Kick-off: round robot vacuum cleaner with camera

Our retail customers ask for a mid-price floor robot for flats with hard floors and thin rugs. Many owners are out all day and want to look into their rooms by phone. We will build a round camera robot vacuum with a gold top, which also damp-wipes the floor behind it. Plan for 60,000 a year.

Targets:
- Passes under furniture with 85 mm of clearance; at most 380 mm wide.
- At most 3.5 kg.
- 14.8 V, 24 W average, 90 minutes on a charge.
- 1,000 Pa of suction; at least 0.25 m/s.
- Cleans up to the wall on either side.
- Holds 0.45 litre or 0.15 kg of dust, and is emptied without tools or turning the robot over.
- Carries 75 ml of water for wiping.
- Crosses 10 mm door sills and climbs 12 degrees.
- Feels furniture ahead that is 40 mm tall or more with under 5 N, and stops at stairs.
- The owner changes wearing parts with a screwdriver at most.
- Meets IEC 60335-2-2.

It must use our existing dock: two sprung contacts 66 mm apart, 53 mm behind the robot's front edge, and a 38 kHz infrared beacon. The adapter gives 19 V, 1 A through a 5.5 x 2.1 mm plug.

Factory cost should stay under 60 euros.

We are a household-appliance maker with our own press shop, moulding hall, paint line, toolroom and assembly lines. Our usual suppliers cover castings, extrusions, turned and headed parts, rubber, foam, springs, sheet metal, textiles, circuit boards, motors and batteries.

**Design reasoning**

**What the brief asks of the machine**

1. **Loads.** I budget 3.0 kg, plus 0.15 kg of dust: 31 N, or 15.5 N on each drive wheel if the two carry everything. At 12 degrees the slope pulls back with 31 x sin 12 = 6.4 N. The wet cloth, pressed down with about 3 N, adds perhaps 1.5 N.

2. **Energy.** 24 W for 1.5 h is 36 Wh. Four 18650 cells of 2.6 Ah in series would hold 14.8 V x 2.6 Ah = 38.5 Wh, too little for rugs. The pack has 3.4 Ah cells of the same size, which hold 14.8 x 3.4 = 50 Wh. A second row of cells would cost height and money for run time that nobody asks for.

**Finding the way under an 85 mm sofa**

3. **No turret.** The battery bay's roof ends 38.4 mm above the floor. The main board lies over it, with plugs up to 50.1 mm, then come cables, the display board at 63.4 mm and the top at 76 mm. A laser scanner in a 20 mm turret would make 96 mm, and it would take a large share of the cost aim. Ten infrared wall sensors, wheel encoders and a gyroscope guide the robot instead. The camera serves the owner's phone.

**Fitting everything into a circle**

4. **340 mm across.** Roller, roller gears, tyre and wheel gears stand side by side, and the wheel's gear cover ends 143.5 mm from the centre. The body's inner wall is at 157 mm and the bumper's face at 170 mm. A 300 mm robot with the same layers would have its wall at 137 mm, inside the gears.

5. **Roller between the wheels.** Ahead of the axle, roller housing, battery bay and caster well would need 48 + 75 + 42 = 165 mm along the centre line; the chassis has 160 mm. Between the wheels, the roller leaves the front to the battery and the rear to the bin.

6. **Bin from above.** A rear drawer would need an opening in the bumper, and the fan stands in its way. Under a lid, the bin lifts straight out by a handle. It holds about 0.53 litre. A rib on one end fits a pocket in the well; turned round, the bin stands about 26 mm proud, so the lid cannot shut on the mistake.

7. **Two side brushes.** The roller is 146 mm long and leaves 97 mm uncovered on each side. Each brush sweeps from 24 to 172 mm off the centre line, so it overlaps the roller and passes the bumper's side by 2 mm.

**Keeping grip on sills and slopes**

8. **Sprung arms.** Fixed wheels hang free when a sill lifts the nose. Here each gearcase is a swinging arm with 24 mm of drop. An extension spring pulls with 4.7 + 0.37 x 30.1 = 15.8 N at a 37.5 mm lever, which gives 15.8 x 37.5 / 68 = 8.7 N at the tyre. That is below the wheel's load, so on flat floor the arm rests on its upper stop and the body keeps its height. At full drop about 5 N remain.

9. **Nose and tail.** The chassis's nose is a 33 degree ramp, and two skids carry it down to 5 mm, so a 10 mm sill leaves the caster 5 mm to climb. The centre of mass is close to the axle, which gives the tyres grip but lets the tail sink at a start or on a slope. A small roller 1.3 mm above the floor catches it.

**Torque at each drive**

10. **Wheels.** The slope needs (6.4 + 1.5) / 2 x 0.0325 = 0.13 N m each, against 0.15 rated. Rolling up a 10 mm edge needs 15.5 N x 23.5 mm = 0.36 N m, against a 0.5 N m peak. Three spur stages give 4 x 4.17 x 3.5 = 58.3 to 1. At 75% efficiency the peak asks 11 mN m of a motor that stalls at 30. At 88 rpm a 65 mm wheel runs at 0.30 m/s. Brushed motors with moulded gears do this for less than brushless hub motors. The steel axle's flats press on acetal with about 22 MPa at the peak.

11. **Roller.** 0.045 N m at 1,200 rpm, through 6.7 to 1, asks about 8 mN m of its motor. The bristles reach 0.9 mm below floor level. The housing is fixed and does not float, which saves a flexible air joint.

12. **Side brushes and fan.** Bought gearmotors give 0.04 N m at 150 rpm, or 0.5 N at the bristle tips. A bought brushless blower is rated 1,000 Pa at 18,000 rpm.

**Feeling the furniture**

13. **A floating ring.** Rim, wall and lower strip form one ring on four chassis posts. It gives way by 3 mm; the gap to the gold top is 3.6 mm. Two springs pull it forward with 1.2 N each and draw the front posts into the points of fan-shaped openings, which centres it. Two switches, turned 30 degrees outward, tell a left hit from a right one.

14. **Eyes.** Fourteen equal sensor units serve ten wall ports and four cliff holes. In each, a black fin splits the lens, so little of the emitter's light runs through the plastic to the receiver.

**Power and leads**

15. The pack has protection and a thermistor. Its current runs through a fuse, and a switch cuts the drives off. Charging pads 66 mm apart, 53 mm behind the nose, meet the dock; a jack takes the adapter, and two 38 kHz receivers look for the beacon. Harnesses have slack at the arms and the bumper, and loops at the pack and the deck. Only sockets with one pin-out share a size, so a swapped lead shorts nothing.

**How the pieces are made at 60,000 a year**

- Chassis, deck, rim and most of the bumper's wall: moulded PC-ABS, 2.2 to 3 mm thick in the main walls, with about 1 degree of draft on most walls and 0.6 on ribs and bosses.
- Gold top: four moulded ABS panels. Only these are painted, which serves the cost aim.
- Gearcases: moulded PA6-GF30, for steady gear centres. Gears: acetal against nylon, with brass pinions on the motors.
- Axles: turned and milled stainless steel. Caster stem: cold headed.
- Bin: clear PC, so the owner sees the dust. Tank: ABS, welded.
- Roller core: sawn from extruded PVC. Blades, gaskets and cloth: die-cut. Charging pads: stamped brass.
- Bought: motors, fan, battery, camera, video module, speaker, switches, bushes, pins, filter, bristles and screws.

**Order of assembly**

1. Fit charging pads, speaker, microphone, bump switches, cliff sensors, caster and tail roller to the chassis.
2. Add the brush drives, then the finished wheel modules and their springs.
3. Add the roller unit, duct, fan, power board and main board, and plug in the leads.
4. Build the bumper ring with its sensors, lower it on and hook in its springs.
5. Fit display, camera and receivers to the deck, plug in, lower it through the rim and screw it down from below.
6. Add bin, lid, side panels, battery, door, roller guard, brushes and tank.

For service, the guard unclips and the roller tilts out. Each side brush has one screw and the battery door two. Magnets hold the tank, and the cloth peels off hook tape.

**Check against the brief**

- Height: met, 76 mm. Width: met, 344 mm over the brush tips.
- Mass: met by estimate, 3.0 kg; to be weighed.
- Run time: to be tested. At 24 W a new pack lasts 50 / 24 = 2.1 h. At their rated loads, fan, roller and side brushes alone draw 12 + 9.6 + 3 = 24.6 W, so the average holds only while roller and brushes run light; rugs will shorten the run. Cells of 2.6 Ah would carry 38.5 / 1.5 = 25.7 W for 90 minutes, which leaves wheels and electronics about 1 W. The 3.4 Ah cells carry 33 W, which leaves them 33 - 24.6 = 8.4 W. The cells cost more and charge longer, and the 24 W average and the draw on a rug are still to be measured. If the average comes out above 24 W, the roller must draw less or the fan be more efficient; a stronger fan, as the next point may require, would add to the draw.
- Suction: open. The fan's rating only equals the 1,000 Pa, and filter, duct and gaps take their share, so less arrives at the floor. It needs a stronger fan, unless the brief means suction at the fan itself; that is still to be asked.
- Speed: met, 0.30 m/s. Both walls: not shown; the 2 mm of overlap reach a wall only if the robot keeps that close. Steering by the wall sensors is to be worked out, or the tufts must grow.
- Dust: met, 0.53 litre, without tools. Water: met as drawn, about 85 ml.
- Slope: met on torque; grip is to be tested. Sill: torque suffices, but grip decides; to be tested. With both tyres at the edge, plain friction would have to reach 23.5 / 22.5 = 1.04, so the tread's blocks must hook onto it; if they slip, the tread or the wheel's size must change. Behind a narrow sill the wheels are down again before the tank arrives, and an upright front edge, 3 mm above the floor, would then be 10 - 3 = 7 mm too low. The tank's front is therefore a 33 degree ramp that starts 10.5 mm above the floor; it costs about 5 ml of water. The cloth starts behind the ramp, and a row of hook tape holds it right up to its front edge, save the last 8 mm at each side. Whether the tyres have the grip to push the tank up the sill, and whether the cloth's edge stays on its hooks there, is to be tested.
- Bump: the ring starts 33 mm above the floor, so 40 mm is met. The springs take about 2.7 N when the switches work; levers and friction are to be tested.
- Stairs: to be tested.
- Wearing parts: met for brushes, roller, filter, cloth and battery; a new tyre needs the deck off. That is longer work, but a screwdriver does it: with the battery out, six screws free the deck, three more the wheel module and one the wheel. Adapter: met. Dock contacts: met in plan; the pads lie 11.2 mm above the floor, which is to be compared with the dock's contacts. Finding the dock is to be tested.
- View by phone: camera and Wi-Fi module are in the model; picture and link are to be tested.
- IEC 60335-2-2: to be tested.
- Cost: not costed; parts, tools and assembly must be priced against the 60 euros before release. Choices 3, 10 and 11, the common sensor unit and the limited paint serve it.

Trade-offs that I accept: a square hit on the flank is left to the wall sensors. Obstacles between 10 and 33 mm tall are noticed only when they lift the nose. The wheel gears have a lapped joint but no rubber seals. On the diagonal the brushes reach 31 mm past the rim.

design.py (build123d, millimetres) builds the pieces and their assembly, and ends with product, the parts list, where each made piece names the folder of its shop programs. Its other words: bodies: what moves as one, the first standing still; joins: how the copies of a body hold; joints: a tree, each at 0 in the pose drawn; after: joints that move first; holds_by: the pair that keeps a setting, or hand, or load; stops: copies that meet at the end of a range; couples: gears, screws, belts and cables; followers: pushed along until they touch; rolls: how it runs on the floor; springs: their two ends; cables: drawn only; order: each copy with the way it comes from, and how far; show: about six seconds of the product at work; comes_out: pulls right out; along: threaded on before the wire is fixed; limbs: a latch, tab or flap that bends as part of its piece; yearly: how many are made in a year; spec: the ratings, loads, sizes and flows of such a product; turn: leaves its place by turning; drives: what moves each axis; tools: tool points with their payload. Part 1 of 4:

FILE: design.py
"""Round camera robot vacuum with a gold top. The front is -y, the robot's left is +x."""
import functools
import math

from build123d import *


# ---- Outside
OUTER_R, TOP = 170, 76
GOLD_R, GOLD_T, GOLD_EDGE, GOLD_GAP = 153, 2.5, 0.8, 0.6
SEAM_Y = -56.5  # the straight seam across the top
WAIST = (110.4, -57), (96.2, 8.7), (92.4, 56), (99, 85.5), (119, 102)  # the seam between lid and side panel
DISPLAY_W, DISPLAY_D, DISPLAY_Y, DISPLAY_T = 93.5, 39.5, -103.3, 1.5
RIM_IN, RIM_FLAT, RIM_CHAMFER_Z = 156.6, 164, 71.8
SEAM_HIGH, SEAM_LOW, RING_LOW, SEAM_GAP = 64, 41, 33, 0.15
WINDOW_HALF, TAB_HALF, TAB_R = 28.5, 28.7, 162  # front window: half its angle, half its tab, where the tab ends
PORT_Z, PORT_W, PORT_H, LENS_D, EYE_DROP = 51.8, 16, 6.2, 7.2, 1.2  # each eye lies a little below its lens
FRONT_PORTS, SIDE_PORTS = (-22.8, -4.5, 8.5, 22.8), (37, 50, 63)  # degrees from the nose
GROOVES = (43, 38.5, 47), (27.5, 24.5, 40.6)  # each group: angle at its foot, angle and height at its head
GROOVE_COUNT, GROOVE_STEP, GROOVE_W, GROOVE_DEPTH = 6, 0.8, 1.3, 0.6
SCOOP_Y, SCOOP_R, SCOOP_DEPTH = 147.5, 42.5, 5

# ---- Mouldings and screws
WALL, SHELL, RIB = 2.5, 3, 1.5  # SHELL is the wall of chassis and deck
DRAFT, SLIM = 1, 0.6  # degrees on walls, and on ribs, bosses and cores
CORNER = 1.2  # radius in the corners between the walls of the larger mouldings
SHUT_OFF = 4  # degrees on the edges of a window where the mould's halves shut on each other
GATE_SINK, GATE_POCKET = 0.8, 10  # depth and width of a pocket that takes the gate's vestige of the piece on it
BOSS_R, PILOT, CLEAR = 3.25, 2.3, 3.2  # for 2.9 tapping screws
SMALL_BOSS_R, SMALL_PILOT, SMALL_CLEAR = 2.6, 1.75, 2.5  # for 2.2 tapping screws
SWITCH_PILOT = 1.35  # for 1.7 tapping screws

# ---- Bumper ring
BAND_IN, TONGUE_R, TONGUE_H, SEAT_R = 167, 168.5, 2.8, 166.6  # wall sections and their sensor seats
RING_FLANGE_R, RING_FLANGE_Z, WALL_JOINT = 159, 35.2, 0.06  # WALL_JOINT in degrees between two sections
RING_SCREW_R, RING_SCREW_Z, RING_SCREW_ANGLES = 162.7, 60, (15.7, 43.5, 82, 112, 160)
BACKING_R, BACKING_ANGLES = 166.85, (12, 27.3, 29.7, 56, 70, 88.8, 91.2, 101, 124, 136, 148, 170, 178.8)  # lip and ribs behind the wall's tongues
VENT_W, VENT_H, VENT_PITCH, VENT_COLUMNS, VENT_ROWS = 13, 2.4, 20, 6, (47, 52.5, 58)  # exhaust slots of each rear wall
BUMP_TRAVEL, BUMP_FAN = 3, 50  # the ring gives way in any direction within BUMP_FAN degrees of straight back
GUIDES, GUIDE_TOP, GUIDE_PLAY = ((28, -145), (57, 136)), 35.5, (0.05, 0.3)  # posts on which the ring floats; the front pair centres and stops it
BUMP_SPRING_X, BUMP_SPRING_Y, BUMP_SPRING_Z, BUMP_SPRING_D = 150, 22, 40, 6
BUMP_SWITCH, BUMP_SWITCH_Z, BUMP_AIM = (86, -114), 34, 30  # each switch faces its own shoulder, so many degrees from the nose
CAP_W, CAP_H, CAP_DEPTH, CAP_STEP, CAP_FRONT = 20, 11.4, 6, 4.4, 1.2  # sensor cap
BAFFLE_W, BAFFLE_H, BAFFLE_FIN, BAFFLE_WALL = 15.6, 7.8, 1, 1  # the black insert in it
OPTICS, APERTURE = (2.2, -0.6), 2.6  # where emitter and receiver stand, and their windows
PANE_W, PANE_H, PANE_T = 24, 10, 1.4  # the thin, polished patch of the front window that the camera looks through

# ---- Chassis
BELLY, FLOOR, CHASSIS_TOP = 11.5, 14.5, 32.5
CHASSIS_R, BELLY_R, BOWL_CORNER = 160, 151, 2
RAMP_Y, RAMP_R, RAMP_ANGLE = 31, 165, 33  # the cone that lifts the nose over a sill
SKID_X, SKID_Y, SKID_Z = 21.7, (-121.5, -112), 5  # skids beside the caster carry the ramp on down, so that a 10 sill leaves it 5 to climb
GUSSETS = 112, 136, 144  # ribs up the chassis's side, in degrees from the nose
PILLARS, PILLAR_TOP = ((71, -121), (103, 50), (72, 122)), 56  # carry the deck
BAY_W, BAY_D, BAY_Y, BAY_TOP = 77.2, 70.2, -62.5, 35.9  # battery bay; at its roof it takes a pack of 75.5 x 68.5 x 20.8
BAY_HOLE = (-26, -36)  # for the pack's plug
PACK_PAD_W, PACK_PAD_D, PACK_PAD_T = 50, 12, 2  # foam on its roof and walls, which keeps the pack still; drawn free
PACK_W, PACK_D, PACK_H = 74, 67, 20  # four 18650 cells side by side
DOOR_SCREW_X, DOOR_T, DOOR_SEAT_Z = 50.5, 2, 16.5
PAD_X, PAD_Y, PAD_W, PAD_L, PAD_T, PAD_TAB, PAD_TAB_H = 33, -117, 15, 20, 0.3, 4, 6.5  # charging pads
CLIFFS, CLIFF_Z = ((52, -132), (118, -93)), 24
SPEAKER, MIC = (65, -43.5), (-60, -42)
POWER_ANGLE, POWER_R, POWER_Z, POWER_W, POWER_D = -124, 141.5, 19.4, 38, 21  # power board
POWER_HOLES, POWER_PART_X, POWER_SOCKET = ((-14.5, 6.5), (14.5, 6.5)), 8.5, (0, 6.8)
JACK_LEGS, JACK_LEG_HOLE = ((0, 0), (0, -6), (4.7, -3)), 1.6  # the PJ-102AH's tip, sleeve and switch

# ---- Caster
CASTER_Y, CASTER_TRAIL, CASTER_R, CASTER_W, CASTER_PLAY = -119, 6, 10, 15.6, 0.5  # the play at each end of a roller clears its gate
CASTER_WELL_R, CASTER_WELL_Z, CASTER_BOSS_Z, FORK_Z, FORK_HOLE = 18.5, 26, 35, 22, 2.94
STEM_D, STEM_HEAD_D, STEM_HEAD_H, STEM_L, STEM_GROOVE_D, STEM_GROOVE = 4, 7, 1.4, 15.5, 3.2, (13.2, 13.85)  # groove for DIN 6799 3.2
TAIL_Y, TAIL_R, TAIL_GAP = 143, 4.5, 1.3  # the tail roller runs just clear of the floor, and carries the tail on a slope or at a start
TAIL_RAMP, TAIL_SCREW_X, TAIL_T = 23, 15.5, 2  # its fork, whose cheeks lead it over a sill

# ---- Wheel modules; in a gearcase z runs outboard from its inner face
WHEEL_R, WHEEL_W, WHEEL_X, HUB_R, TREAD_BLOCKS = 32.5, 17, 115, 27, 24
CASE_X, CASE_DEPTH, CASE_WALL, CASE_CORNER = 125, 14.2, 2.2, 0.75
PIVOT, PIVOT_D, PIVOT_L, PIVOT_SEAT, PIVOT_TUBE, DROP = (-68, 21.5), 4, 26, 3.97, 14, 20  # y and z of the arm's pin; DROP in degrees
SADDLE_X, SADDLE_SCREW_Y, PIVOT_CAP_T = (109, 131.2), -75.5, 3.5
TRAIN_ANGLE = 176  # from the axle to the motor
PINION_TEETH, SHIFT, BACKLASH = 12, 0.3, 0.06  # pinions are shifted out and wheels in
STAGES = (0.5, 48), (0.6, 50), (0.8, 42)  # module and teeth of each stage's wheel: 58.3 to 1
PLANE_A, PLANE_B, GEAR_END, FIRST_W = 3.2, 9.5, 13.5, 3.5  # where the gears lie
PIN_D, PIN_L, PIN_Z = 2, 16, 1  # gear pins
PINION_Z, PINION_L, PINION_BORE, PINION_FLAT, PINION_LEAD = 2.9, 4.5, 2.34, 0.87, 1.35  # a D bore; its flat and its lead-in count from the axis
AXLE_D, AXLE_TIP_D, AXLE_FLATS = 5.97, 3.97, 4.2
AXLE_STEPS = -13.5, -3.5, 3.2, 11.6, 17  # inner end, wheel shoulder, gear shoulder, journal, outer end
AXLE_GROOVE_D, AXLE_GROOVE_W, CLIP_T, AXLE_PLAY = 3.2, 0.65, 0.6, 0.3  # groove for DIN 6799 3.2, whose clip keeps the axle in its gear; its play to the outer bush
AXLE_THREAD, AXLE_PITCH, AXLE_TAPPED, AXLE_DRILLED, AXLE_CENTRE = 2.5, 0.45, 7, 9, 1.3  # tapped end and centre hole
HORN, HORN_FRONT, HORN_TOP, PEG_R = (-58, 59), -62, 61.2, 1.8  # y and z of the spring's peg
UPPER_STOP_T = 2.3  # the deck's rib over each gearcase stands as far from the tyre as the case does
STOP_FOOT_Y, STOP_FOOT_W, STOP_WEB_Y, STOP_WEB_H = (17, 31), 8, 10, 11  # the arm's foot and its web, as they lie on the floor when the wheel has dropped
SPRING_X, SPRING_POST_Y, SPRING_D, NECK_R = 131.3, 41, 7, 2.3
MOTOR_D, MOTOR_L, MOTOR_SHAFT, MOTOR_FLAT, MOTOR_BOSS, MOTOR_SCREWS = 27.7, 37.8, 2.3, 2, 10, 8  # size 385 can motor with a D shaft
LEVER_HINGE, LEVER_L, LEVER_LIFT, LEVER_PRESS, SWITCH_T, SWITCH_HOLES = (-5.4, 5.3), 10.8, 12.5, 9, 5.8, 3.25  # 13 x 6 microswitch
LIFT_SWITCH, LIFT_SWITCH_TOP = (121.3, -60), 67.6

# ---- Brushes
BRUSH, BRUSH_R, BRUSH_Z, BRUSH_POSE = (98, -81), 74, 6, 33  # side brush: its tips sweep 2 past the bumper's side
BRUSH_HUB_R, BRUSH_HUB_H, TUFT_W, TUFT_Z, SLEEVE = 13, 5, 3, 2, (4.6, 24)  # its hub, and the soft sleeve of each tuft
SIDE_EARS, SIDE_EAR_Z, SIDE_MOTOR_X, SIDE_TURN = ((39, 0), (10, 15.5), (10, -15.5)), 8, 21, 15  # its gearmotor
BRUSH_SEAT, BRUSH_SQUARE = 2.4, 4  # the floor of the hub's socket, and the gearmotor's square
ROLLER_Y, ROLLER_Z, ROLLER_L = 2, 20.3, 146
ROLLER_R, ROLLER_POSE = ROLLER_Z + 0.9, 36  # over the bristles, whose tips bend on the floor as they pass it
CORE_R, CORE_BORE, SLOT_W, BLADE_T, SLOT_R, CAP_R = 10, 7, 2, 1, 6.5, 11  # the roller's extruded core, its blades and its caps
TUNNEL_R, TUNNEL_END, TUNNEL_ROOF = 21.5, 78, 45  # inside of the roller housing
TUNNEL_FEET, TUNNEL_LUGS = ((-48, -27.5), (48, -27.5), (-87, 18)), ((-25, 21), (20, 50))
LATCH_X, LATCH_W, LEDGE_Z, BARB = 62, 10, 24, 0.6
ROLLER_TRAIN_ANGLE, ROLLER_TRAIN, IDLER_TEETH, ROLLER_TEETH = 127, 26.5, 38, 20  # 6.7 to 1
JOURNAL_D, JOURNAL_BUSH_D, JOURNAL_L, ROLLER_TEETH_Z = 12, 15, 4, 9.1  # the bush in which the roller's gear runs, and where its teeth begin
GUARD_Z, SCRAPER_L, SCRAPER_H, SCRAPER_T = 9.5, 150, 9.3, 1

# ---- Bin and air path
BIN_W, BIN_D, BIN_Y, BIN_TOP, BIN_WALL = 176.6, 77, 67.5, 65.7, 2  # 0.53 litre
INLET_W, INLET_H, INLET_Z = 92, 14, 35
OUTLET_W, OUTLET_H, OUTLET_Z = 82, 30, 41.5
FILTER_W, FILTER_T, MESH_T, FILTER_GAP = 96, 10, 2, 1.4
BIN_LEDGE_Z, CATCH_TAB, CATCH_PLAY = 53, 6, 0.15  # the cover's thumb catch
COVER_HINGE_X, COVER_HINGE_Y, COVER_KNUCKLE_R, COVER_HEEL, COVER_OPEN = 68, 39, 2.5, (2.6, 2.4), 100  # its hinges, and the corner of each knuckle that stops it
BIN_KEY_Y, BIN_KEY_W, BIN_KEY_OUT, BIN_KEY_Z = 15, 2.5, 4.5, 45  # a rib on one end; turned round, the bin stands on it, 26 proud
HANDLE_W, HANDLE_L, HANDLE_Z, HANDLE_HOLE, HANDLE_EYE = 84, 32, 70.7, 2, 2.2
# The gaskets are soft open-cell polyurethane, 5 kPa when squeezed, so that the bin lifts out with 6 N.
INLET_FOAM_T, OUTLET_FOAM_T, FAN_FOAM_T, FILTER_FOAM_T, FOAM_RIM = 5, 4, 2, 2, 5  # drawn free; each is squeezed by 30%
FLAP_W, FLAP_H, FLAP_T, FLAP_Z = 100, 24, 0.5, 25
DUCT_Y, DUCT_DEPTH, DUCT_FEET, DUCT_FOOT_Z = 108.9, 11.6, (53, 116.5), 24
FAN_Y, FAN_R, FAN_DEPTH, FAN_INLET_R, FAN_EARS, FAN_EAR_Z = 121.9, 26, 26, 14, (39, 133), 29.5
FAN_EAR_HOLE, FAN_PAD_Z, FAN_PAD_T = 5, 28.2, 1.5  # the ears ride on spigots and squeeze their pads by 0.2

# ---- Mop
TANK_R, TANK_FRONT, TANK_CORNER, TANK_WALL, MOP_T = 149, 40, 10, 2, 3  # 85 ml
TANK_NOSE, TANK_RAMP, TANK_RAMP_W = 5.5, 10.5, 256  # a ramp lifts the tank over a sill; it starts so far before the tank's front, and so high
MOP_FRONT = 47.5  # the cloth starts behind the ramp
MOP_FREE = 4  # the cloth is drawn free, 1 into the tank; squeezed to MOP_T it presses on the floor with about 3 N
NOTCH_HALF, NOTCH_Y, NOTCH_CORNER = 21, 117, 6  # round the tail roller
RIDGE_W, RIDGE_H, TRAP_W, TRAP_DEPTH = 0.7, 0.5, 0.9, 0.2  # the cover's energy director, and the groove that takes its melt
PLUG_TAB, AIR_HOLE, AIR_HOLE_D = 17, (-10.5, 55), 1  # the plug's pull tab, and the hole that lets air in
TANK_MAGNETS, TANK_MAGNET_D, FILLER, FILLER_D = (108, 85), 8, (0, 55), 10
WICKS, WICK_D, WICK_L = ((-100, 68), (-38, 72), (38, 72), (100, 68)), 3, 4  # together they pass about 1 ml a minute
TAPES, TAPE_W, TAPE_D, TAPE_T = ((-88, 55.5), (0, 55.5), (88, 55.5), (0, 104)), 86, 16, 0.8  # hook tape; three pieces hold the cloth's front edge

# ---- Deck and lid
DECK_LOW, DECK_TOP, DECK_R = 68.5, 71.5, 155.5  # the deck passes through the rim
WELL_W, WELL_D, FENDER_X = 179.4, 84.4, 101.5
HINGE_Y, HINGE_D, HINGE_X, HINGE_L, LID_OPEN = -46.5, 3, 94, 24, 100  # HINGE_X is the inner end of each steel pin
HINGE_SEAT, KNUCKLE_W, KNUCKLE_R = 2.96, 13.5, 3.6
TROUGH_HALF, TROUGH_Z = 111.5, 60.5  # the lid's nose swings into it
MAGNETS = (42, 136)
SIDE_PEGS, FRONT_PEGS = ((135, -30), (118, 72)), ((42, -136), (-112, -88))  # each panel's first peg stands in a round hole, its second in a slot that points at it
PEG_D, PEG_HOLE, PEG_SLOT = 3, 3.15, 5
CAMERA_Y, CAMERA_Z, CAMERA_EARS, CAMERA_W = -142, 65, 15, 14  # it looks over the wall sensors, through the window's tab
RECEIVER, RECEIVER_Z = (28, -142), 56.4  # a dock receiver stands each side of the camera
VIDEO, VIDEO_HOLES, ANTENNA = (-80, -90), 15.5, (80, -88)
KEYS = ((-22, 10), (22, 10))  # touch keys, from the display's middle
ICONS = ((-34, 11), (35, 11), (-19, 0), (-1, 0), (11, 0), (22, 0), (35, 0))
GAUGE = ((-37, -11), (-33, -11), (-29, -11))

# ---- Boards
BOARD_T, MAIN_Z, MAIN_Y = 1.6, 41, -94
MAIN_OUTLINE = (-74, 38), (-74, -10), (-50, -38), (50, -38), (74, -10), (74, 38)
MAIN_HOLES = (-65, 32.5), (65, 32.5), (-46, -14), (46, -14)
PANEL_BOARD_W, PANEL_BOARD_D, PANEL_BOARD_Z, PANEL_HOLES = 108, 40, 63.4, 49.5  # display board
SENSOR_BOARD_W, SENSOR_BOARD_D = 17.6, 9
RECEIVER_W, RECEIVER_D, RECEIVER_HOLES = 16, 18, ((-4, 1), (4, 1))  # for a screw and a peg
PLUG_H, SENSOR_PLUG_H, VIDEO_SOCKET_H = 7.5, 5.8, 3
SOCKETS = {
    "battery": (5, 2.5, -28, 31, 0), "power": (6, 2.5, -47, 31, 0), "fan": (4, 2.5, -11, 31, 0), "display": (7, 2, 8, 31, 0),
    "roller": (2, 2.5, 34, 31, 0), "speaker": (3, 2, 47, 31, 0),
    "left wheel": (6, 2, 69, 17, 90), "right wheel": (6, 2, -69, 17, 90), "left lift": (2, 2, 69, 4, 90), "right lift": (2, 2, -69, 4, 90),
    "left brush": (2, 2.5, 69, -5, 90), "right brush": (2, 2.5, -69, -5, 90), "left bump": (2, 2, 58, -18, 90), "right bump": (2, 2, -58, -18, 90),
    "left cliff": (5, 2, 41.5, -33, 0), "right cliff": (5, 2, -41.5, -33, 0), "left wall": (8, 2, 24, -33, 0), "right wall": (8, 2, -24, -33, 0),
    "pads": (3, 2.5, 4.2, -33, 0), "dock": (5, 2, -8, -33, 0), "video": (4, 2, -56, 2, 90),
}
# The plug that each size of socket takes: JST PH at 2 mm, JST XH at 2.5
PLUG_NAMES = {**{(ways, 2): f"Plug {ways} way" for ways in range(2, 9)},
              **{(ways, 2.5): f"{use} plug" for ways, use in enumerate(("Motor", "Pads", "Fan", "Battery", "Power"), 2)}}


def polar(r, degrees, centre=(0, 0)):
    return centre[0] + r * math.cos(math.radians(degrees)), centre[1] + r * math.sin(math.radians(degrees))


def bearing(a, b):
    return math.degrees(math.atan2(b[1] - a[1], b[0] - a[0]))


def swung(point, centre, degrees):
    return polar(math.dist(point, centre), bearing(centre, point) + degrees, centre)


def lean(height, draft=DRAFT):
    return abs(height) * math.tan(math.radians(draft))


def both(*points):
    """Each point and its twin on the other side."""
    return [(side * p[0], *p[1:]) for p in points for side in (1, -1)]


def mesh_distance(module, a, b):
    return module * (a + b) / 2


# Places that follow from the sizes
GOLD_UNDER = TOP - GOLD_T
SIDE_MIDDLE, REAR_MIDDLE = (WINDOW_HALF + 90) / 2, (90 + 180) / 2  # the angles of a side wall's and a rear wall's middle
MAIN_TOP = MAIN_Z + BOARD_T
SECOND_AT = polar(mesh_distance(STAGES[2][0], PINION_TEETH, STAGES[2][1]), TRAIN_ANGLE)
FIRST_AT = polar(mesh_distance(STAGES[1][0], PINION_TEETH, STAGES[1][1]), TRAIN_ANGLE, SECOND_AT)
FIRST_SPAN = mesh_distance(STAGES[0][0], PINION_TEETH, STAGES[0][1])
MOTOR_AT = polar(FIRST_SPAN, TRAIN_ANGLE, FIRST_AT)
WHEEL_MOTOR_SCREWS = [polar(MOTOR_SCREWS, TRAIN_ANGLE + a, MOTOR_AT) for a in (-90, 90)]
WHEEL_CASE = [((0, 0), 20.5), (SECOND_AT, 18.6), (FIRST_AT, 15.5), (WHEEL_MOTOR_SCREWS[0], 5.6), (MOTOR_AT, 8), (WHEEL_MOTOR_SCREWS[1], 5.6)]
WHEEL_CASE_SCREWS = [swung(p, (0, 0), TRAIN_ANGLE) for p in ((47, 15.6), (47, -15.6), (-17, 12.7), (-17, -12.7))]
ROLLER_FIRST_AT = polar(ROLLER_TRAIN, ROLLER_TRAIN_ANGLE)
ROLLER_MOTOR_AT = polar(FIRST_SPAN, ROLLER_TRAIN_ANGLE, ROLLER_FIRST_AT)
ROLLER_MOTOR_SCREWS = [polar(MOTOR_SCREWS, ROLLER_TRAIN_ANGLE + a, ROLLER_MOTOR_AT) for a in (-90, 90)]
IDLER_OUT, IDLER_IN = mesh_distance(STAGES[1][0], IDLER_TEETH, ROLLER_TEETH), mesh_distance(STAGES[1][0], IDLER_TEETH, PINION_TEETH)
IDLER_AT = polar(IDLER_OUT, ROLLER_TRAIN_ANGLE - math.degrees(math.acos((IDLER_OUT**2 + ROLLER_TRAIN**2 - IDLER_IN**2) / (2 * IDLER_OUT * ROLLER_TRAIN))))
ROLLER_CASE = [((0, 0), 9.6), (IDLER_AT, 15), (ROLLER_MOTOR_SCREWS[0], 5.6), (ROLLER_MOTOR_AT, 8), (ROLLER_MOTOR_SCREWS[1], 5.6), (ROLLER_FIRST_AT, 15.5)]
ROLLER_CASE_SCREWS = [(11.7, 5.2), (-18, 2.5), (-4, 36.8)]
RING_SCREWS = both(*[polar(RING_SCREW_R, a - 90) for a in RING_SCREW_ANGLES])
SIDE_SCREWS = both(*[swung((BRUSH[0] - x, BRUSH[1] + y), BRUSH, SIDE_TURN) for x, y in SIDE_EARS])
RECEIVER_SCREWS, RECEIVER_PEGS = [[(x + u, y + v) for x, y in both(RECEIVER)] for u, v in RECEIVER_HOLES]
TAIL_Z, TAIL_SCREWS = TAIL_R + TAIL_GAP, both((TAIL_SCREW_X, TAIL_Y))
SADDLE_TOP = PIVOT[1] + PIVOT_D / 2
OUTER_BUSH_Z = AXLE_STEPS[3] + CLIP_T + AXLE_PLAY
POWER_PLACE = Rot(0, 0, POWER_ANGLE) * Pos(0, -POWER_R, 0)
POWER_SCREWS = [tuple((POWER_PLACE * Pos(x, y, 0)).position)[:2] for x, y in POWER_HOLES]
MAIN_SCREWS = [(x, y + MAIN_Y) for x, y in MAIN_HOLES]
VIDEO_SCREWS = [(VIDEO[0] + s * VIDEO_HOLES, VIDEO[1] - s * VIDEO_HOLES) for s in (1, -1)]
TUNNEL_BACK = ROLLER_Y + TUNNEL_R + WALL
SPRING_NECK, BUMP_NECK = [(z - d / 2, z + d / 2) for z, d in ((HORN[1], SPRING_D), (BUMP_SPRING_Z, BUMP_SPRING_D))]


def lever_tip(press):
    """How far the tip of a microswitch's lever stands from its mounting holes."""
    return polar(0.15, LEVER_LIFT - press + 90, polar(LEVER_L, LEVER_LIFT - press, LEVER_HINGE))[1]


LIFT_PRONG_Y = LIFT_SWITCH[1] - lever_tip(LEVER_PRESS)  # where the arm's prong stands when the wheel hangs free
BUMP_PLACES = [Pos(side * BUMP_SWITCH[0], BUMP_SWITCH[1], 0) * Rot(0, 0, side * BUMP_AIM) for side in (1, -1)]
# A hit on the nose presses both levers by 1.5; a hit on one shoulder presses that side's by up to 1.9 and leaves the other free.
BUMP_PADS = [place * Pos(side * (LEVER_HINGE[0] + LEVER_L), -lever_tip(LEVER_PRESS + 1) - BUMP_TRAVEL, 0) for side, place in zip((1, -1), BUMP_PLACES)]


# ---- Features that many pieces use
HERE = ((0, 0),)
CUT = Mode.SUBTRACT
ON_FLOOR = Align.CENTER, Align.CENTER, Align.MIN


def oblong(w, d, r=0, at=(0, 0)):
    with BuildSketch() as outline:
        with Locations(at):
            RectangleRounded(w, d, r) if r else Rectangle(w, d)
    return outline.sketch


def figure(*points):
    """A polygon; a third number at a corner is its radius."""
    with BuildSketch() as outline:
        Polygon(*[corner[:2] for corner in points], align=None)
        for x, y, r in [corner for corner in points if len(corner) == 3]:
            fillet(outline.vertices().sort_by_distance((x, y, 0))[0], r)
    return outline.sketch


def wrapped(circles, grow=0):
    """The outline of a band drawn tight round circles (centre, radius)."""
    circles = [(c, r + grow) for c, r in circles]
    ways = [k / 2 for k in range(720)]
    outer = [max(range(len(circles)), key=lambda i: sum(u * v for u, v in zip(circles[i][0], polar(1, way))) + circles[i][1]) for way in ways]
    ring = [circles[i] for k, i in enumerate(outer) if i != outer[k - 1]]
    normals = [bearing(a, b) - math.degrees(math.acos((ra - rb) / math.dist(a, b))) for (a, ra), (b, rb) in zip(ring, ring[1:] + ring[:1])]
    with BuildSketch() as outline:
        with BuildLine():
            for k, (centre, r) in enumerate(ring):
                start, end = normals[k - 1], normals[k]
                following, following_r = ring[(k + 1) % len(ring)]
                ThreePointArc(polar(r, start, centre), polar(r, start + (end - start) % 360 / 2, centre), polar(r, end, centre))
                Line(polar(r, end, centre), polar(following_r, end, following))
        make_face()
    return outline.sketch


def raised(outline, root, tip, spots=HERE, draft=DRAFT, mode=Mode.ADD, tip_r=0):
    """An outline at height root, extruded to tip and narrowing by the draft on its way; tip_r rounds the edges at its tip."""
    way = Vector(0, 0, tip - root)
    bodies = [Solid.extrude(Pos(0, 0, root) * face, way) for face in outline.faces()]
    if draft:
        neutral = Plane((0, 0, root), z_dir=way)
        bodies = [body.draft([face for face in body.faces() if abs(face.normal_at().Z) < 0.5], neutral, draft) for body in bodies]
    if tip_r:
        bodies = [body.fillet(tip_r, body.faces().sort_by(Axis((0, 0, 0), way))[-1].edges()) for body in bodies]
    with Locations(*spots):
        add(bodies, mode=mode)


def plate(outline, low, high, spots=HERE, mode=Mode.ADD):
    raised(outline, low, high, spots, 0, mode)


def round_roots(piece, z, r):
    """Rounds the corners between a piece's face at height z and the walls that stand on it."""
    face = piece.faces().filter_by(Plane.XY).filter_by_position(Axis.Z, z - 0.01, z + 0.01).sort_by(SortBy.AREA)[-1]
    fillet([edge for wire in face.inner_wires() for edge in wire.edges()], r)


def turned(profile, spots=HERE, mode=Mode.ADD, arc=360):
    """A profile of (radius, height) revolved at each spot; less than a full turn is centred on -y."""
    half = (Plane.XZ if arc == 360 else Plane.XZ.rotated((0, 0, -90 - arc / 2))) * figure(*profile)
    body = revolve(half.faces(), Axis.Z, arc, mode=Mode.PRIVATE)
    with Locations(*spots):
        add(body, mode=mode)


def post(r, root, tip, spots=HERE, draft=SLIM, mode=Mode.ADD):
    """A round boss or cored hole of radius r at its tip."""
    turned([(0, root), (r + lean(tip - root, draft), root), (r, tip), (0, tip)], spots, mode)


def rod(r, low, high, spots=HERE, mode=Mode.ADD):
    post(r, low, high, spots, 0, mode)


def bore(d, mouth, floor, spots=HERE, lead=0.3):
    """A plain hole with a lead-in at its mouth."""
    turned([(0, mouth), (d / 2 + lead, mouth), (d / 2, mouth + math.copysign(lead, floor - mouth)), (d / 2, floor), (0, floor)], spots, CUT)


def ribbed_bore(d, mouth, floor):
    """A seat for a bush of diameter d, with six crush ribs that are 0.12 tight on it."""
    way = math.copysign(1, floor - mouth)
    bore(d + 0.04, mouth, floor)
    turned([(0, mouth + 0.4 * way), (0.2, mouth + 0.4 * way), (0.4, mouth + way), (0.4, floor), (0, floor)], [polar(d / 2 + 0.34, 60 * k) for k in range(6)])


def pilot(d, mouth, floor, spots=HERE):
    """A drafted hole for a tapping screw, d across half way down."""
    taper = lean((floor - mouth) / 2, SLIM)
    turned([(0, mouth), (d / 2 + 0.35, mouth), (d / 2 + taper, mouth + math.copysign(0.3, floor - mouth)), (d / 2 - taper, floor), (0, floor)], spots, CUT)


def facing(x, y, z, way):
    """A place whose z axis points the given way; its x axis is level."""
    return Plane((x, y, z), x_dir=Vector(0, 0, 1).cross(Vector(way)), z_dir=way).location


def on_wall(angle, r, z):
    """A place on the ring at an angle from the nose, its z axis outward."""
    return facing(*polar(r, angle - 90), z, (*polar(1, angle - 90), 0))


def gear_outline(module, teeth, shift):
    """Involute teeth of 20 degrees, one of them on +x."""
    pitch, pressure = module * teeth / 2, math.radians(20)
    base, tip, root = pitch * math.cos(pressure), pitch + module * (1 + shift), pitch - module * (1.25 - shift)
    involute = lambda a: math.tan(a) - a
    half = lambda r: math.degrees((math.pi / 2 + 2 * shift * math.tan(pressure) - BACKLASH / module) / teeth + involute(pressure) - involute(math.acos(min(base / r, 1))))
    foot = max(base, root + 0.1)
    with BuildLine() as tooth:
        for side in (-1, 1):
            ThreePointArc(*[polar(r, side * half(r)) for r in (foot, (foot + tip) / 2, tip)])
        Line(polar(tip, -half(tip)), polar(tip, half(tip)))
        Polyline(polar(foot, half(foot)), polar(root, half(foot)), polar(root, 360 / teeth - half(foot)), polar(foot, 360 / teeth - half(foot)))
    return Face(Wire([edge.rotate(Axis.Z, 360 * k / teeth) for k in range(teeth) for edge in tooth.edges()]))


def flatted(d, across):
    """A round with two flats."""
    with BuildSketch() as outline:
        Circle(d / 2)
        Rectangle(2 * d, across, mode=Mode.INTERSECT)
    return outline.sketch


# ---- Gold top
def waist_line(shift):
    """The curved seam on the left, moved sideways by shift."""
    points = [(x + shift, y) for x, y in WAIST[:3]] + [(WAIST[3][0] + shift, WAIST[3][1] - shift / 2), (WAIST[4][0], WAIST[4][1] - shift)]
    with BuildLine() as seam:
        flank = ThreePointArc(*points[:3])
        knee = TangentArc(points[2], points[3], tangent=flank % 1)
        TangentArc(points[3], points[4], tangent=knee % 1)
        Polyline(points[4], (OUTER_R, points[4][1]), (OUTER_R, points[0][1]), points[0])
    return Face(seam.wire())


def gold_outline(which):
    front = which == "front"
    with BuildSketch() as outline:
        Circle(GOLD_R)
        with Locations((0, SEAM_Y + (-GOLD_GAP if front else GOLD_GAP) / 2)):
            Rectangle(4 * GOLD_R, 2 * GOLD_R, align=(Align.CENTER, Align.MAX if front else Align.MIN), mode=Mode.INTERSECT)
        if which == "side":
            add(waist_line(GOLD_GAP / 2), mode=Mode.INTERSECT)
        if which == "lid":
            wing = waist_line(-GOLD_GAP / 2)
            add([wing, wing.mirror(Plane.YZ)], mode=CUT)
    return outline.sketch


def gold_shell(which, ribs):
    """A gold panel: a bevelled plate with a skirt and ribs that stand on the deck."""
    outline = gold_outline(which)
    with BuildSketch() as hollow:
        add(outline)
        offset(amount=-RIB, kind=Kind.INTERSECTION)
        for rib in ribs:
            add(rib, mode=CUT)
    with BuildPart() as shell:
        plate(outline, DECK_TOP, TOP)
        top = shell.faces().sort_by(Axis.Z)[-1]
        chamfer(top.edges(), GOLD_EDGE, 2 * GOLD_EDGE, reference=top)
        plate(hollow.sketch, DECK_TOP, GOLD_UNDER, mode=CUT)
    return shell.part


def make_lid():
    ribs = [oblong(1.4, 200, at=(x, 62)) for x in (-80, -60, 60, 80)] + [oblong(2 * GOLD_R, 1.4, at=(0, y)) for y in (-38, -10, 18, 118)]
    with BuildPart() as lid:
        add(gold_shell("lid", ribs))
        plate(oblong(208, 6, at=(0, SEAM_Y + 2)), DECK_TOP, GOLD_UNDER, mode=CUT)  # the nose has no skirt
        plate(oblong(30, 8, at=(0, GOLD_R - 2)), DECK_TOP, GOLD_UNDER, mode=CUT)  # finger hold
        pins = [facing(0, HINGE_Y, DECK_TOP, (side, 0, 0)) for side in (1, -1)]
        with BuildSketch(Plane.XY.offset(DECK_TOP)):  # solid pads from the nose's corners to the first rib take the stop's load
            with Locations(*both((HINGE_X + 8, HINGE_Y))):
                Rectangle(19, 22)
            add(gold_outline("lid"), mode=Mode.INTERSECT)
        extrude(amount=GOLD_UNDER - DECK_TOP)
        rod(KNUCKLE_R, HINGE_X - 1.5, HINGE_X - 1.5 + KNUCKLE_W, pins)
        rod(HINGE_SEAT / 2, HINGE_X, TROUGH_HALF, pins, CUT)
        rod(4.3, DECK_TOP, GOLD_UNDER, both(MAGNETS))
        rod(3.03, DECK_TOP, GOLD_UNDER + 0.1, both(MAGNETS), CUT)
    return lid.part


def pegs(spots):
    turned([(0, GOLD_UNDER), (PEG_D / 2, GOLD_UNDER), (PEG_D / 2, DECK_LOW + 0.4), (PEG_D / 2 - 0.4, DECK_LOW), (0, DECK_LOW)], spots)


def make_left_panel():
    ribs = [oblong(80, 1.2, at=(125, y)) for y in (-38, -10, 18, 46)]
    with BuildPart() as panel:
        add(gold_shell("side", ribs))
        plate(oblong(16, 18, at=(110, SEAM_Y + 7)), DECK_TOP, GOLD_UNDER, mode=CUT)  # bridges the lid's pin
        pegs(SIDE_PEGS)
    return panel.part


def make_right_panel():
    with BuildPart() as panel:
        add(mirror(make_left_panel(), Plane.YZ, mode=Mode.PRIVATE))
    return panel.part


def make_display_panel():
    ribs = [oblong(1.2, 100, at=(x, -109)) for x in (-90, -56, 56, 90)] + [oblong(290, RIB, at=(0, SEAM_Y - 3))]
    with BuildPart() as panel:
        add(gold_shell("front", ribs))
        plate(oblong(2 * TROUGH_HALF + 2, 4.5, at=(0, SEAM_Y)), DECK_TOP, GOLD_UNDER, mode=CUT)  # room for the lid's nose
        plate(oblong(DISPLAY_W + 0.4, DISPLAY_D + 0.4, 3.2, (0, DISPLAY_Y)), TOP - DISPLAY_T, TOP, mode=CUT)
        plate(oblong(DISPLAY_W - 4.5, DISPLAY_D - 4.5, 2, (0, DISPLAY_Y)), DECK_TOP, TOP, mode=CUT)
        plate(oblong(4, 6, at=(DISPLAY_W / 2 - 1.8, DISPLAY_Y)), DECK_TOP, TOP - DISPLAY_T, mode=CUT)  # a notch in the ledge under the window's gate
        pegs(FRONT_PEGS)
    return panel.part


def make_display_window():
    with BuildPart() as window:
        plate(oblong(DISPLAY_W, DISPLAY_D, 3), 0, DISPLAY_T)
    return window.part


def make_light_mask():
    """Keeps each lamp's light to its own icon"""
    high = TOP - DISPLAY_T - PANEL_BOARD_Z - BOARD_T
    with BuildPart() as mask:
        raised(oblong(DISPLAY_W - 5.5, DISPLAY_D - 5.5, 2), 0, high)
        for y in (-10.7, 0, 10.7):
            raised(oblong(DISPLAY_W - 8.5, 9.5, 1, (0, y)), 0, high - RIB, mode=CUT, tip_r=RIB / 2)
        plate(oblong(11, 7, 1.5), 0, high, KEYS, CUT)
        plate(oblong(6, 5, 1.5), 0, high, ICONS, CUT)
        plate(oblong(2.5, 5, 0.5), 0, high, GAUGE, CUT)
    return mask.part


# ---- Bumper ring
def scoop(grow):
    with BuildPart() as ball:
        with Locations(Location((0, SCOOP_Y, TOP - SCOOP_DEPTH + SCOOP_R), (0, 90, 180))):
            Sphere(SCOOP_R + grow)
    return ball.part


def make_rim():
    low, step, under = SEAM_HIGH + SEAM_GAP, SEAM_HIGH + TONGUE_H, TOP - 2.2
    with BuildPart() as dish:
        turned([(RIM_IN, step), (167.8, step), (167.8, 71), (RIM_FLAT - 0.5, TOP - 1.5), (RIM_IN, TOP - 1.5)])
        add(scoop(2.2), mode=Mode.INTERSECT)
    with BuildPart() as ribs:
        raised(oblong(RIB, 10, at=(0, -TONGUE_R + 2)), TOP - 1, low, [Rot(0, 0, side * a) for a in BACKING_ANGLES for side in (1, -1)], SLIM)
        turned([(163, TOP - 1.5), (168.6, 70.5), (168.6, step + 0.2), (BACKING_R, step + 0.2), (BACKING_R, low + 0.8), (BACKING_R - 0.7, low + 0.1), (164.5, low + 0.1)], mode=Mode.INTERSECT)
    with BuildPart() as rim:
        turned([(RIM_IN, 72), (RIM_IN, TOP - 1.2), (RIM_IN + 0.7, TOP), (RIM_FLAT, TOP), (OUTER_R - 0.1, RIM_CHAMFER_Z), (OUTER_R, low), (TONGUE_R + 0.7, low),
                (TONGUE_R + 0.15, low + 1), (TONGUE_R + 0.1, step), (167.6, step), (167.55, 70.4, CORNER), (RIM_FLAT - 0.8, under, CORNER), (RIM_IN + 1.7, under, CORNER), (RIM_IN + 1.6, 72)])
        add([dish.part, *ribs.solids()])
        add(scoop(0), mode=CUT)  # finger scoop at the lid's free edge
        with BuildSketch(Plane.XY.offset(SEAM_HIGH)):
            with Locations((0, -OUTER_R)):
                Rectangle(2 * (TAB_HALF + SEAM_GAP), 30)
            Circle(TAB_R - SEAM_GAP, mode=CUT)
        extrude(amount=TOP - SEAM_HIGH, mode=CUT)  # for the front window's tab
        post(SMALL_BOSS_R, under + 0.3, RING_SCREW_Z, RING_SCREWS)
        pilot(SMALL_PILOT, RING_SCREW_Z, RING_SCREW_Z + 10.5, RING_SCREWS)
    return rim.part


def groove_cutter(turn=0, sides=(1, -1), groups=GROOVES):
    """The fine slanted grooves low on the wall; turn is the angle of the piece's own middle."""
    half, low = math.degrees(GROOVE_W / 2 / OUTER_R), RING_LOW - 0.5
    with BuildPart() as cutter:
        for foot, head, high in groups:
            corners = (foot - half, low), (foot + half, low), (head + half, high), (head - half, high)
            for side in sides:
                for k in range(GROOVE_COUNT):
                    slant = figure(*[(polar(OUTER_R, side * (angle + k * GROOVE_STEP) - turn)[1], z) for angle, z in corners])
                    plate(slant, 100, OUTER_R + 1, [facing(0, 0, 0, (0, -1, 0))])
        rod(OUTER_R - GROOVE_DEPTH, 0, TOP, mode=CUT)
    return cutter.part


def guide_opening(grow):
    """A fan in which a post floats; the springs draw the post into its point, which centres the ring."""
    return wrapped([((0, 0), BOSS_R), *[(polar(BUMP_TRAVEL, k * BUMP_FAN / 2 - 90), BOSS_R) for k in range(-2, 3)]], grow)


def make_lower_strip():
    top, step = SEAM_LOW - SEAM_GAP, SEAM_LOW - TONGUE_H
    with BuildSketch() as lugs:
        for x, y in both(*GUIDES):
            add(wrapped([((x, y - BUMP_TRAVEL / 2), 9), ((x * 1.08, y * 1.08), 6)]))
        for side in (1, -1):
            add(wrapped([((side * BUMP_SPRING_X, BUMP_SPRING_Y), 4), ((side * 160, BUMP_SPRING_Y), 6)]))
    with BuildPart() as strip:
        turned([(OUTER_R, top), (OUTER_R - 0.08, RING_LOW + 0.6), (OUTER_R - 0.7, RING_LOW), (RING_FLANGE_R, RING_LOW), (RING_FLANGE_R, RING_FLANGE_Z),
                (BACKING_R - 1.35, RING_FLANGE_Z), (BACKING_R - 1.25, top - 0.2), (BACKING_R - 0.4, top - 0.2), (BACKING_R - 0.05, top - 0.6), (BACKING_R, step),
                (TONGUE_R + 0.1, step), (TONGUE_R + 0.15, top)])
        plate(lugs.sketch, RING_LOW, RING_FLANGE_Z)
        plate(oblong(9, 10, at=(0, -5)), RING_LOW, RING_FLANGE_Z, BUMP_PADS)
        for guide, play in zip(GUIDES, GUIDE_PLAY):
            plate(guide_opening(play), RING_LOW, RING_FLANGE_Z, both(guide), CUT)
        raised(oblong(9, 2, at=(0, -1)), RING_FLANGE_Z, BUMP_SWITCH_Z + SWITCH_T, BUMP_PADS, SLIM)  # press the bump switches
        spring_post(RING_FLANGE_Z, BUMP_NECK, both((BUMP_SPRING_X, BUMP_SPRING_Y)))
        post(3.95, RING_FLANGE_Z, RING_SCREW_Z, RING_SCREWS)
        post(2.6, RING_LOW, RING_SCREW_Z - 2, RING_SCREWS, mode=CUT)
        rod(SMALL_CLEAR / 2, RING_SCREW_Z - 2, RING_SCREW_Z, RING_SCREWS, CUT)
        gates = [Rot(0, 0, a) for a in (0, SIDE_MIDDLE, -SIDE_MIDDLE, REAR_MIDDLE, -REAR_MIDDLE)]  # a pocket in the groove under each wall section's gate
        turned([(BACKING_R, step), (BACKING_R + 0.05, step - GATE_SINK), (TONGUE_R + 0.05, step - GATE_SINK), (TONGUE_R + 0.1, step)], gates, CUT, math.degrees(GATE_POCKET / BAND_IN))
        add(groove_cutter(), mode=CUT)
    return strip.part


def spring_post(root, neck, spots):
    """A post with a neck for a spring's hook, closed by a screw and washer."""
    low, high = neck
    turned([(0, root), (BOSS_R + lean(low - root, SLIM), root), (BOSS_R, low), (NECK_R + 0.03, low), (NECK_R - 0.03, high), (0, high)], spots)
    pilot(SMALL_PILOT, high, high - 7.2, spots)


def wall_band(arc):
    """A section of the wall, with a tongue along each edge."""
    low, high = SEAM_LOW + SEAM_GAP, SEAM_HIGH - SEAM_GAP
    turned([(BAND_IN, SEAM_LOW - TONGUE_H), (TONGUE_R, SEAM_LOW - TONGUE_H), (TONGUE_R, low), (OUTER_R, low), (OUTER_R, high), (TONGUE_R, high),
            (TONGUE_R, SEAM_HIGH + TONGUE_H), (BAND_IN, SEAM_HIGH + TONGUE_H)], arc=arc - WALL_JOINT)


LENS_SEAT = (0, -1), (LENS_D / 2 + 2.1, -1), (LENS_D / 2 + 0.3, 2.2), (0, 2.2)  # the cone in which a sensor's lens sits


def eyes(seats):
    with BuildPart() as eye:
        with BuildSketch(Plane.XY.offset(-0.2)):
            Ellipse(PORT_W / 2 - 2, PORT_H / 2 - 1)
        with BuildSketch(Plane.XY.offset(OUTER_R - SEAT_R + 0.2)):
            Ellipse(PORT_W / 2 + 0.2, PORT_H / 2 + 0.05)
        loft(ruled=True)
    return [seat * Pos(0, -EYE_DROP, 0) * eye.part for seat in seats]


def ports(angles):
    """Eye-shaped ports, each with a flat seat and a round pocket behind it."""
    seats = [on_wall(a, SEAT_R, PORT_Z) for a in angles]
    plate(oblong(CAP_W, CAP_H + 0.6), 0, 1, seats)
    add(eyes(seats), mode=CUT)
    turned(LENS_SEAT, seats, CUT)


def make_front_window():
    low = SEAM_HIGH - 1
    with BuildPart() as tab:
        turned([(BAND_IN, low), (OUTER_R, low), (OUTER_R, RIM_CHAMFER_Z - 0.1), (RIM_FLAT, TOP), (TAB_R, TOP), (TAB_R, TOP - 2.2), (RIM_FLAT - 0.8, TOP - 2.2), (BAND_IN, 70.4)], arc=30)
        plate(oblong(2 * TAB_HALF, 4 * OUTER_R), 0, TOP + 1, mode=Mode.INTERSECT)
    with BuildPart() as pane:
        raised(oblong(PANE_W, PANE_H, 2), BAND_IN - 2, OUTER_R, [facing(0, 0, CAMERA_Z, (0, -1, 0))], 3)
        rod(OUTER_R - PANE_T, 0, TOP, mode=Mode.INTERSECT)
    with BuildPart() as window:
        wall_band(2 * WINDOW_HALF)
        add(tab.part)
        add(pane.part, mode=CUT)
        ports(FRONT_PORTS)
    return window.part


def make_left_wall():
    with BuildPart() as wall:
        wall_band(90 - WINDOW_HALF)
        ports([a - SIDE_MIDDLE for a in SIDE_PORTS])
        add(groove_cutter(SIDE_MIDDLE, (1,), GROOVES[:1]), mode=CUT)
    return wall.part


def make_right_wall():
    with BuildPart() as wall:
        add(mirror(make_left_wall(), Plane.YZ, mode=Mode.PRIVATE))
    return wall.part


def make_rear_wall():
    """A quarter of the wall, with exhaust slots"""
    with BuildPart() as wall:
        wall_band(90)
        columns = [(k - (VENT_COLUMNS - 1) / 2) * VENT_PITCH for k in range(VENT_COLUMNS)]
        plate(oblong(VENT_W, VENT_H, 1), 0, 40, [facing(x, -140, z, (0, -1, 0)) for x in columns for z in VENT_ROWS], CUT)
    return wall.part


def lens():
    with BuildPart() as dome:
        with BuildSketch(Plane.XZ):
            with BuildLine():
                Polyline((0, 2.1), (0, 0), (LENS_D / 2 + 0.1, 0), (LENS_D / 2, 1.2))
                RadiusArc((LENS_D / 2, 1.2), (0, 2.1), -7.65)
            make_face()
        revolve(axis=Axis.Z)
    return dome.part


def make_sensor_cap():
    """Passes infrared only."""
    with BuildPart() as cap:
        raised(oblong(CAP_W + 0.3, CAP_H + 0.3, 1.5), -CAP_DEPTH, 0)
        add(lens())
        plate(oblong(SENSOR_BOARD_W + 0.3, SENSOR_BOARD_D + 0.3, 0.6), -CAP_DEPTH, -CAP_STEP, mode=CUT)
        raised(oblong(BAFFLE_W + 0.3, BAFFLE_H + 0.3, 0.6), -CAP_STEP, -CAP_FRONT, mode=CUT)
        raised(oblong(BAFFLE_W + 2 * GATE_SINK, 4), -CAP_STEP, 2 - CAP_STEP, mode=CUT)  # room for the baffle's gate, whichever way round it goes in
        raised(oblong(BAFFLE_FIN + 0.3, BAFFLE_H), -CAP_FRONT, 2.2, draft=SLIM, mode=CUT)
    return cap.part


def make_sensor_baffle():
    """Opaque: a chamber and a window each for emitter and receiver, and a fin between them that runs out to the lens's face"""
    chamber = (BAFFLE_W - BAFFLE_FIN) / 2 - BAFFLE_WALL
    with BuildPart() as fin:
        add(lens())
        rod(LENS_D / 2 + 0.1, -CAP_FRONT, 0)
        raised(oblong(BAFFLE_FIN, BAFFLE_H), -CAP_FRONT, 2.2, draft=SLIM, mode=Mode.INTERSECT)
    with BuildPart() as baffle:
        raised(oblong(BAFFLE_W, BAFFLE_H, 0.6), -CAP_STEP, -CAP_FRONT)
        add(fin.part)
        raised(oblong(chamber, BAFFLE_H - 2 * BAFFLE_WALL, 0.3), -CAP_STEP, -CAP_FRONT - BAFFLE_WALL, both(((BAFFLE_FIN + chamber) / 2, 0)), mode=CUT)
        rod(APERTURE / 2, -CAP_STEP, -CAP_FRONT, both(OPTICS), CUT)
    return baffle.part

# ---- Chassis and deck
def bowl(inset, top):
    """The chassis's outer form, or a surface inset from it, up to the height top."""
    slope, foot, knee = math.radians(RAMP_ANGLE), BELLY + inset, BELLY + CHASSIS_R - BELLY_R + 0.4 * inset
    ramp_r = RAMP_R - inset * math.tan(slope / 2)
    with BuildPart() as form:
        turned([(0, foot), (BELLY_R - 0.4 * inset, foot), (CHASSIS_R - 0.2 - inset, knee), (CHASSIS_R - inset, CHASSIS_TOP), (CHASSIS_R - inset, top), (0, top)])
        turned([(0, foot - 1), (ramp_r - 1 / math.tan(slope), foot - 1), (ramp_r + 30 / math.tan(slope), foot + 30), (ramp_r + 30 / math.tan(slope), top + 50), (0, top + 50)],
               [(0, RAMP_Y)], Mode.INTERSECT)
    return form.part


def floor_openings():
    """Where the wheels, their arms, the roller and its latches pass the floor."""
    with BuildSketch() as openings:
        for side in (1, -1):
            add(oblong(WHEEL_W + 4, 2 * WHEEL_R + 5, 3, (side * WHEEL_X, 0)))
            add(oblong(21.5, 85, 3, (side * (CASE_X + 9.5), -15.5)))
            add(oblong(LATCH_W + 2, 2 * (TUNNEL_R + WALL) + 8, 1, (side * LATCH_X, ROLLER_Y)))
        add(oblong(2 * (TUNNEL_END + WALL) + 4.2, 2 * (TUNNEL_R + WALL) + 1.2, 1, (-1.6, ROLLER_Y)))
        add(oblong(20, 37, 3, (TUNNEL_END + 10, ROLLER_Y - 2)))
    return openings.sketch


def power_notch(mode=Mode.ADD):
    raised(oblong(POWER_W - 3.5, 16, at=(0, -16)), CHASSIS_TOP, POWER_Z + 1, [POWER_PLACE], SHUT_OFF, mode)


def skids():
    run = lean(BELLY + 1 - SKID_Z, 90 - RAMP_ANGLE)
    front, rear = SKID_Y
    with BuildPart() as pair:
        raised(oblong(SHELL, 50), BELLY + 1, SKID_Z, both((SKID_X, CASTER_Y)), SLIM)
        plate(figure((front - run, BELLY + 1), (front, SKID_Z), (rear, SKID_Z), (rear + run, BELLY + 1)), -2 * SKID_X, 2 * SKID_X, [facing(0, 0, 0, (1, 0, 0))], Mode.INTERSECT)
    return pair.part


def make_chassis():
    """The floor of the robot, with every seat for the drives"""
    root = BELLY + 1
    pillars, guides, doors = both(*PILLARS), both(*GUIDES), both((DOOR_SCREW_X, BAY_Y))
    saddle_screws = both(*[(x, SADDLE_SCREW_Y) for x in SADDLE_X])
    screwed = [(MAIN_Z, MAIN_SCREWS), (FLOOR + SIDE_EAR_Z, SIDE_SCREWS), (DUCT_FOOT_Z, both(DUCT_FEET)), (GUIDE_TOP, guides)]
    with BuildPart() as chassis:
        rod(CHASSIS_R + 2, BELLY - 1, CHASSIS_TOP)
        with BuildPart(mode=CUT) as hollow:
            add(bowl(SHELL, TOP))
            fillet([edge for edge in hollow.edges() if edge.bounding_box().max.Z < CHASSIS_TOP - 1], BOWL_CORNER)
        raised(oblong(BAY_W + 2 * WALL, BAY_D + 2 * WALL, 4.5, (0, BAY_Y)), root, BAY_TOP + WALL, tip_r=CORNER + 2)
        round_roots(chassis, FLOOR, CORNER)
        post(CASTER_WELL_R + WALL, root, CASTER_WELL_Z + WALL, [(0, CASTER_Y)], DRAFT)
        post(4.5, CASTER_WELL_Z, CASTER_BOSS_Z, [(0, CASTER_Y)])
        # stiffening ribs
        raised(oblong(2, 77), root, FLOOR + 7, both((FENDER_X, 3.5)), SLIM)
        raised(oblong(52, 2), root, FLOOR + 7, both((FENDER_X + 25, SPRING_POST_Y)), SLIM)
        raised(oblong(2, 20), root, FLOOR + 12, [Rot(0, 0, side * a) * Pos(0, -CHASSIS_R + 8, 0) for a in GUSSETS for side in (1, -1)], SLIM)
        raised(oblong(2, 22), root, FLOOR + 7, both((PILLARS[2][0], PILLARS[2][1] + 10)), SLIM)
        raised(oblong(RIB, 14), root, SPRING_NECK[0] - 12, both((SPRING_X, SPRING_POST_Y + 6)), SLIM)
        for rib in (oblong(16, RIB), oblong(RIB, 16)):  # the bumper rests on these, greased, and they brace its posts
            raised(rib, root, RING_LOW, guides, SLIM)
        # pillars and bosses
        post(4.7, root, PILLAR_TOP, pillars)
        for top, spots in [*screwed, (SADDLE_TOP, saddle_screws)]:
            post(BOSS_R, root, top, spots)
        post(4.5, root, FAN_PAD_Z, both(FAN_EARS))
        post(FAN_EAR_HOLE / 2 - 0.1, FAN_PAD_Z, FAN_EAR_Z + WALL, both(FAN_EARS))
        post(SMALL_BOSS_R, root, POWER_Z, POWER_SCREWS)
        spring_post(root, SPRING_NECK, both((SPRING_X, SPRING_POST_Y)))
        spring_post(root, BUMP_NECK, both((BUMP_SPRING_X, -BUMP_SPRING_Y)))
        turned([(0, root), (7.2, root), (7.1, DOOR_SEAT_Z + 2), (BOSS_R + 0.1, DOOR_SEAT_Z + 2), (BOSS_R, 26), (0, 26)], doors)
        post(7, root, CLIFF_Z, both(*CLIFFS))
        raised(oblong(3.6, 11, at=(0, -1.7)), root, SADDLE_TOP, both(*[(x, PIVOT[0]) for x in SADDLE_X]), SLIM)
        raised(oblong(11, 3.6), root, BUMP_SWITCH_Z, BUMP_PLACES, SLIM)
        switch_seat(BUMP_SWITCH, BUMP_SWITCH_Z, 1, 4.5, BUMP_AIM)
        turned([(12, root), (15.6, root), (15.55, FLOOR + 3), (14.15, FLOOR + 3), (14.1, FLOOR + 1), (12, FLOOR + 1)], [SPEAKER])
        turned([(3.1, root), (4.5, root), (4.45, FLOOR + 2.5), (3.1, FLOOR + 2.5)], [MIC])
        post(SMALL_BOSS_R, root, FLOOR + 3.5, TAIL_SCREWS)
        add(bowl(0, TOP), mode=Mode.INTERSECT)
        add(skids())
        # pockets and holes from below
        raised(oblong(BAY_W, BAY_D, 1.8, (0, BAY_Y)), BELLY, BAY_TOP, mode=CUT, tip_r=CORNER)
        plate(oblong(18, 9, 2, BAY_HOLE), BAY_TOP, BAY_TOP + WALL, mode=CUT)
        turned([(0, BELLY), (CASTER_WELL_R + lean(CASTER_WELL_Z - BELLY), BELLY), (CASTER_WELL_R, CASTER_WELL_Z, CORNER), (0, CASTER_WELL_Z)], [(0, CASTER_Y)], CUT)
        bore(STEM_D + 0.2, CASTER_WELL_Z, CASTER_BOSS_Z, [(0, CASTER_Y)])
        post(3.2, BELLY, PILLAR_TOP - WALL, pillars, mode=CUT)
        rod(CLEAR / 2, PILLAR_TOP - WALL, PILLAR_TOP, pillars, CUT)
        post(5, BELLY, DOOR_SEAT_Z, doors, DRAFT, CUT)
        pilot(PILOT, DOOR_SEAT_Z, 24.5, doors)
        pilot(SMALL_PILOT, BELLY, FLOOR + 2.2, TAIL_SCREWS)
        post(4.4, BELLY, CLIFF_Z, both(*CLIFFS), DRAFT, CUT)
        for top, spots in ((MAIN_Z - 10.5, MAIN_SCREWS), (GUIDE_TOP - 11, guides), (SPRING_NECK[0] - 8, both((SPRING_X, SPRING_POST_Y))),
                           (BUMP_NECK[0] - 4, both((BUMP_SPRING_X, -BUMP_SPRING_Y)))):
            post(1.7, BELLY, top, spots, mode=CUT)
        post(2.4, BELLY, FAN_PAD_Z - 7, both(FAN_EARS), mode=CUT)
        # holes from above
        for top, spots in [*screwed, (FAN_EAR_Z + WALL, both(FAN_EARS))]:
            pilot(PILOT, top, max(top - 9.3, root + 0.5), spots)
        pilot(PILOT, SADDLE_TOP, SADDLE_TOP - 6.8, saddle_screws)
        pilot(SMALL_PILOT, POWER_Z, POWER_Z - 5.8, POWER_SCREWS)
        plate(wrapped([((0, 0), PIVOT_D / 2 + 0.05), ((0, 6), PIVOT_D / 2 + 0.15)]), -2.2, 2.2, [facing(x, *PIVOT, (1, 0, 0)) for x, in both(*[(x,) for x in SADDLE_X])], CUT)
        power_notch(CUT)
        post(GATE_POCKET / 2, FLOOR, FLOOR - GATE_SINK, [(0, BIN_Y)], 60, CUT)  # under the bin's gate
        plate(floor_openings(), BELLY, FLOOR + 4, mode=CUT)
        rod(5.6, BELLY, FLOOR, both(BRUSH), CUT)
        rod(2.2, BELLY, FLOOR, [MIC], CUT)
        rod(TANK_MAGNET_D / 2 + 0.03, BELLY, BELLY + 2, both(TANK_MAGNETS), CUT)
        rod(CLEAR / 2, BELLY, FLOOR, TUNNEL_FEET, CUT)
        plate(oblong(PAD_TAB + 0.4, 1.2), BELLY, FLOOR, both(*[(PAD_X, PAD_Y + s * (PAD_L / 2 + 0.45)) for s in (1, -1)]), CUT)
        rod(1.3, BELLY, FLOOR, [SPEAKER] + [polar(r, 360 * k / n, SPEAKER) for r, n in ((4.8, 6), (9.5, 12)) for k in range(n)], CUT)
    return chassis.part


def switch_screws(switch, turn=0):
    return both(polar(-SWITCH_HOLES, turn, switch))


def switch_seat(switch, seat, way, depth, turn=0):
    """A pin for the outer hole of each side's microswitch, and a screw hole for its inner one."""
    tip = seat + way * 3
    turned([(0, seat), (0.94, seat), (0.94, tip - way * 0.3), (0.7, tip), (0, tip)], both(polar(SWITCH_HOLES, turn, switch)))
    pilot(SWITCH_PILOT, seat, seat - way * depth, switch_screws(switch, turn))


def well_outline(grow=0):
    return oblong(WELL_W + 2 * grow, WELL_D + 2 * grow, 9 + grow, (0, BIN_Y))


def well_pockets(grow=0):
    """Outline and floor of the pockets for the bin's key and for its cover's catch."""
    return [(oblong(2 * BIN_KEY_OUT + 2 * grow, BIN_KEY_W + 3 + 2 * grow, 1 + grow, (WELL_W / 2, BIN_Y + BIN_KEY_Y)), BIN_KEY_Z - 1 - grow),
            (oblong(LATCH_W + 5 + 2 * grow, 2 * CATCH_TAB + 2 * grow, 1 + grow, (0, BIN_Y - WELL_D / 2)), TUNNEL_ROOF + 8)]


def trough_outline(grow=0):
    return oblong(2 * (TROUGH_HALF + grow), 15.4 + 2 * grow, 1.5 + grow, (0, HINGE_Y - 3.7))


def peg_slot(place):
    """A slot through the deck, with a lead-in."""
    with BuildSketch(mode=Mode.PRIVATE) as slot:
        SlotOverall(PEG_SLOT, PEG_HOLE)
    plate(slot.sketch, DECK_LOW, DECK_TOP, [place], CUT)
    raised(slot.sketch, DECK_TOP - 0.3, DECK_TOP, [place], -45, CUT)
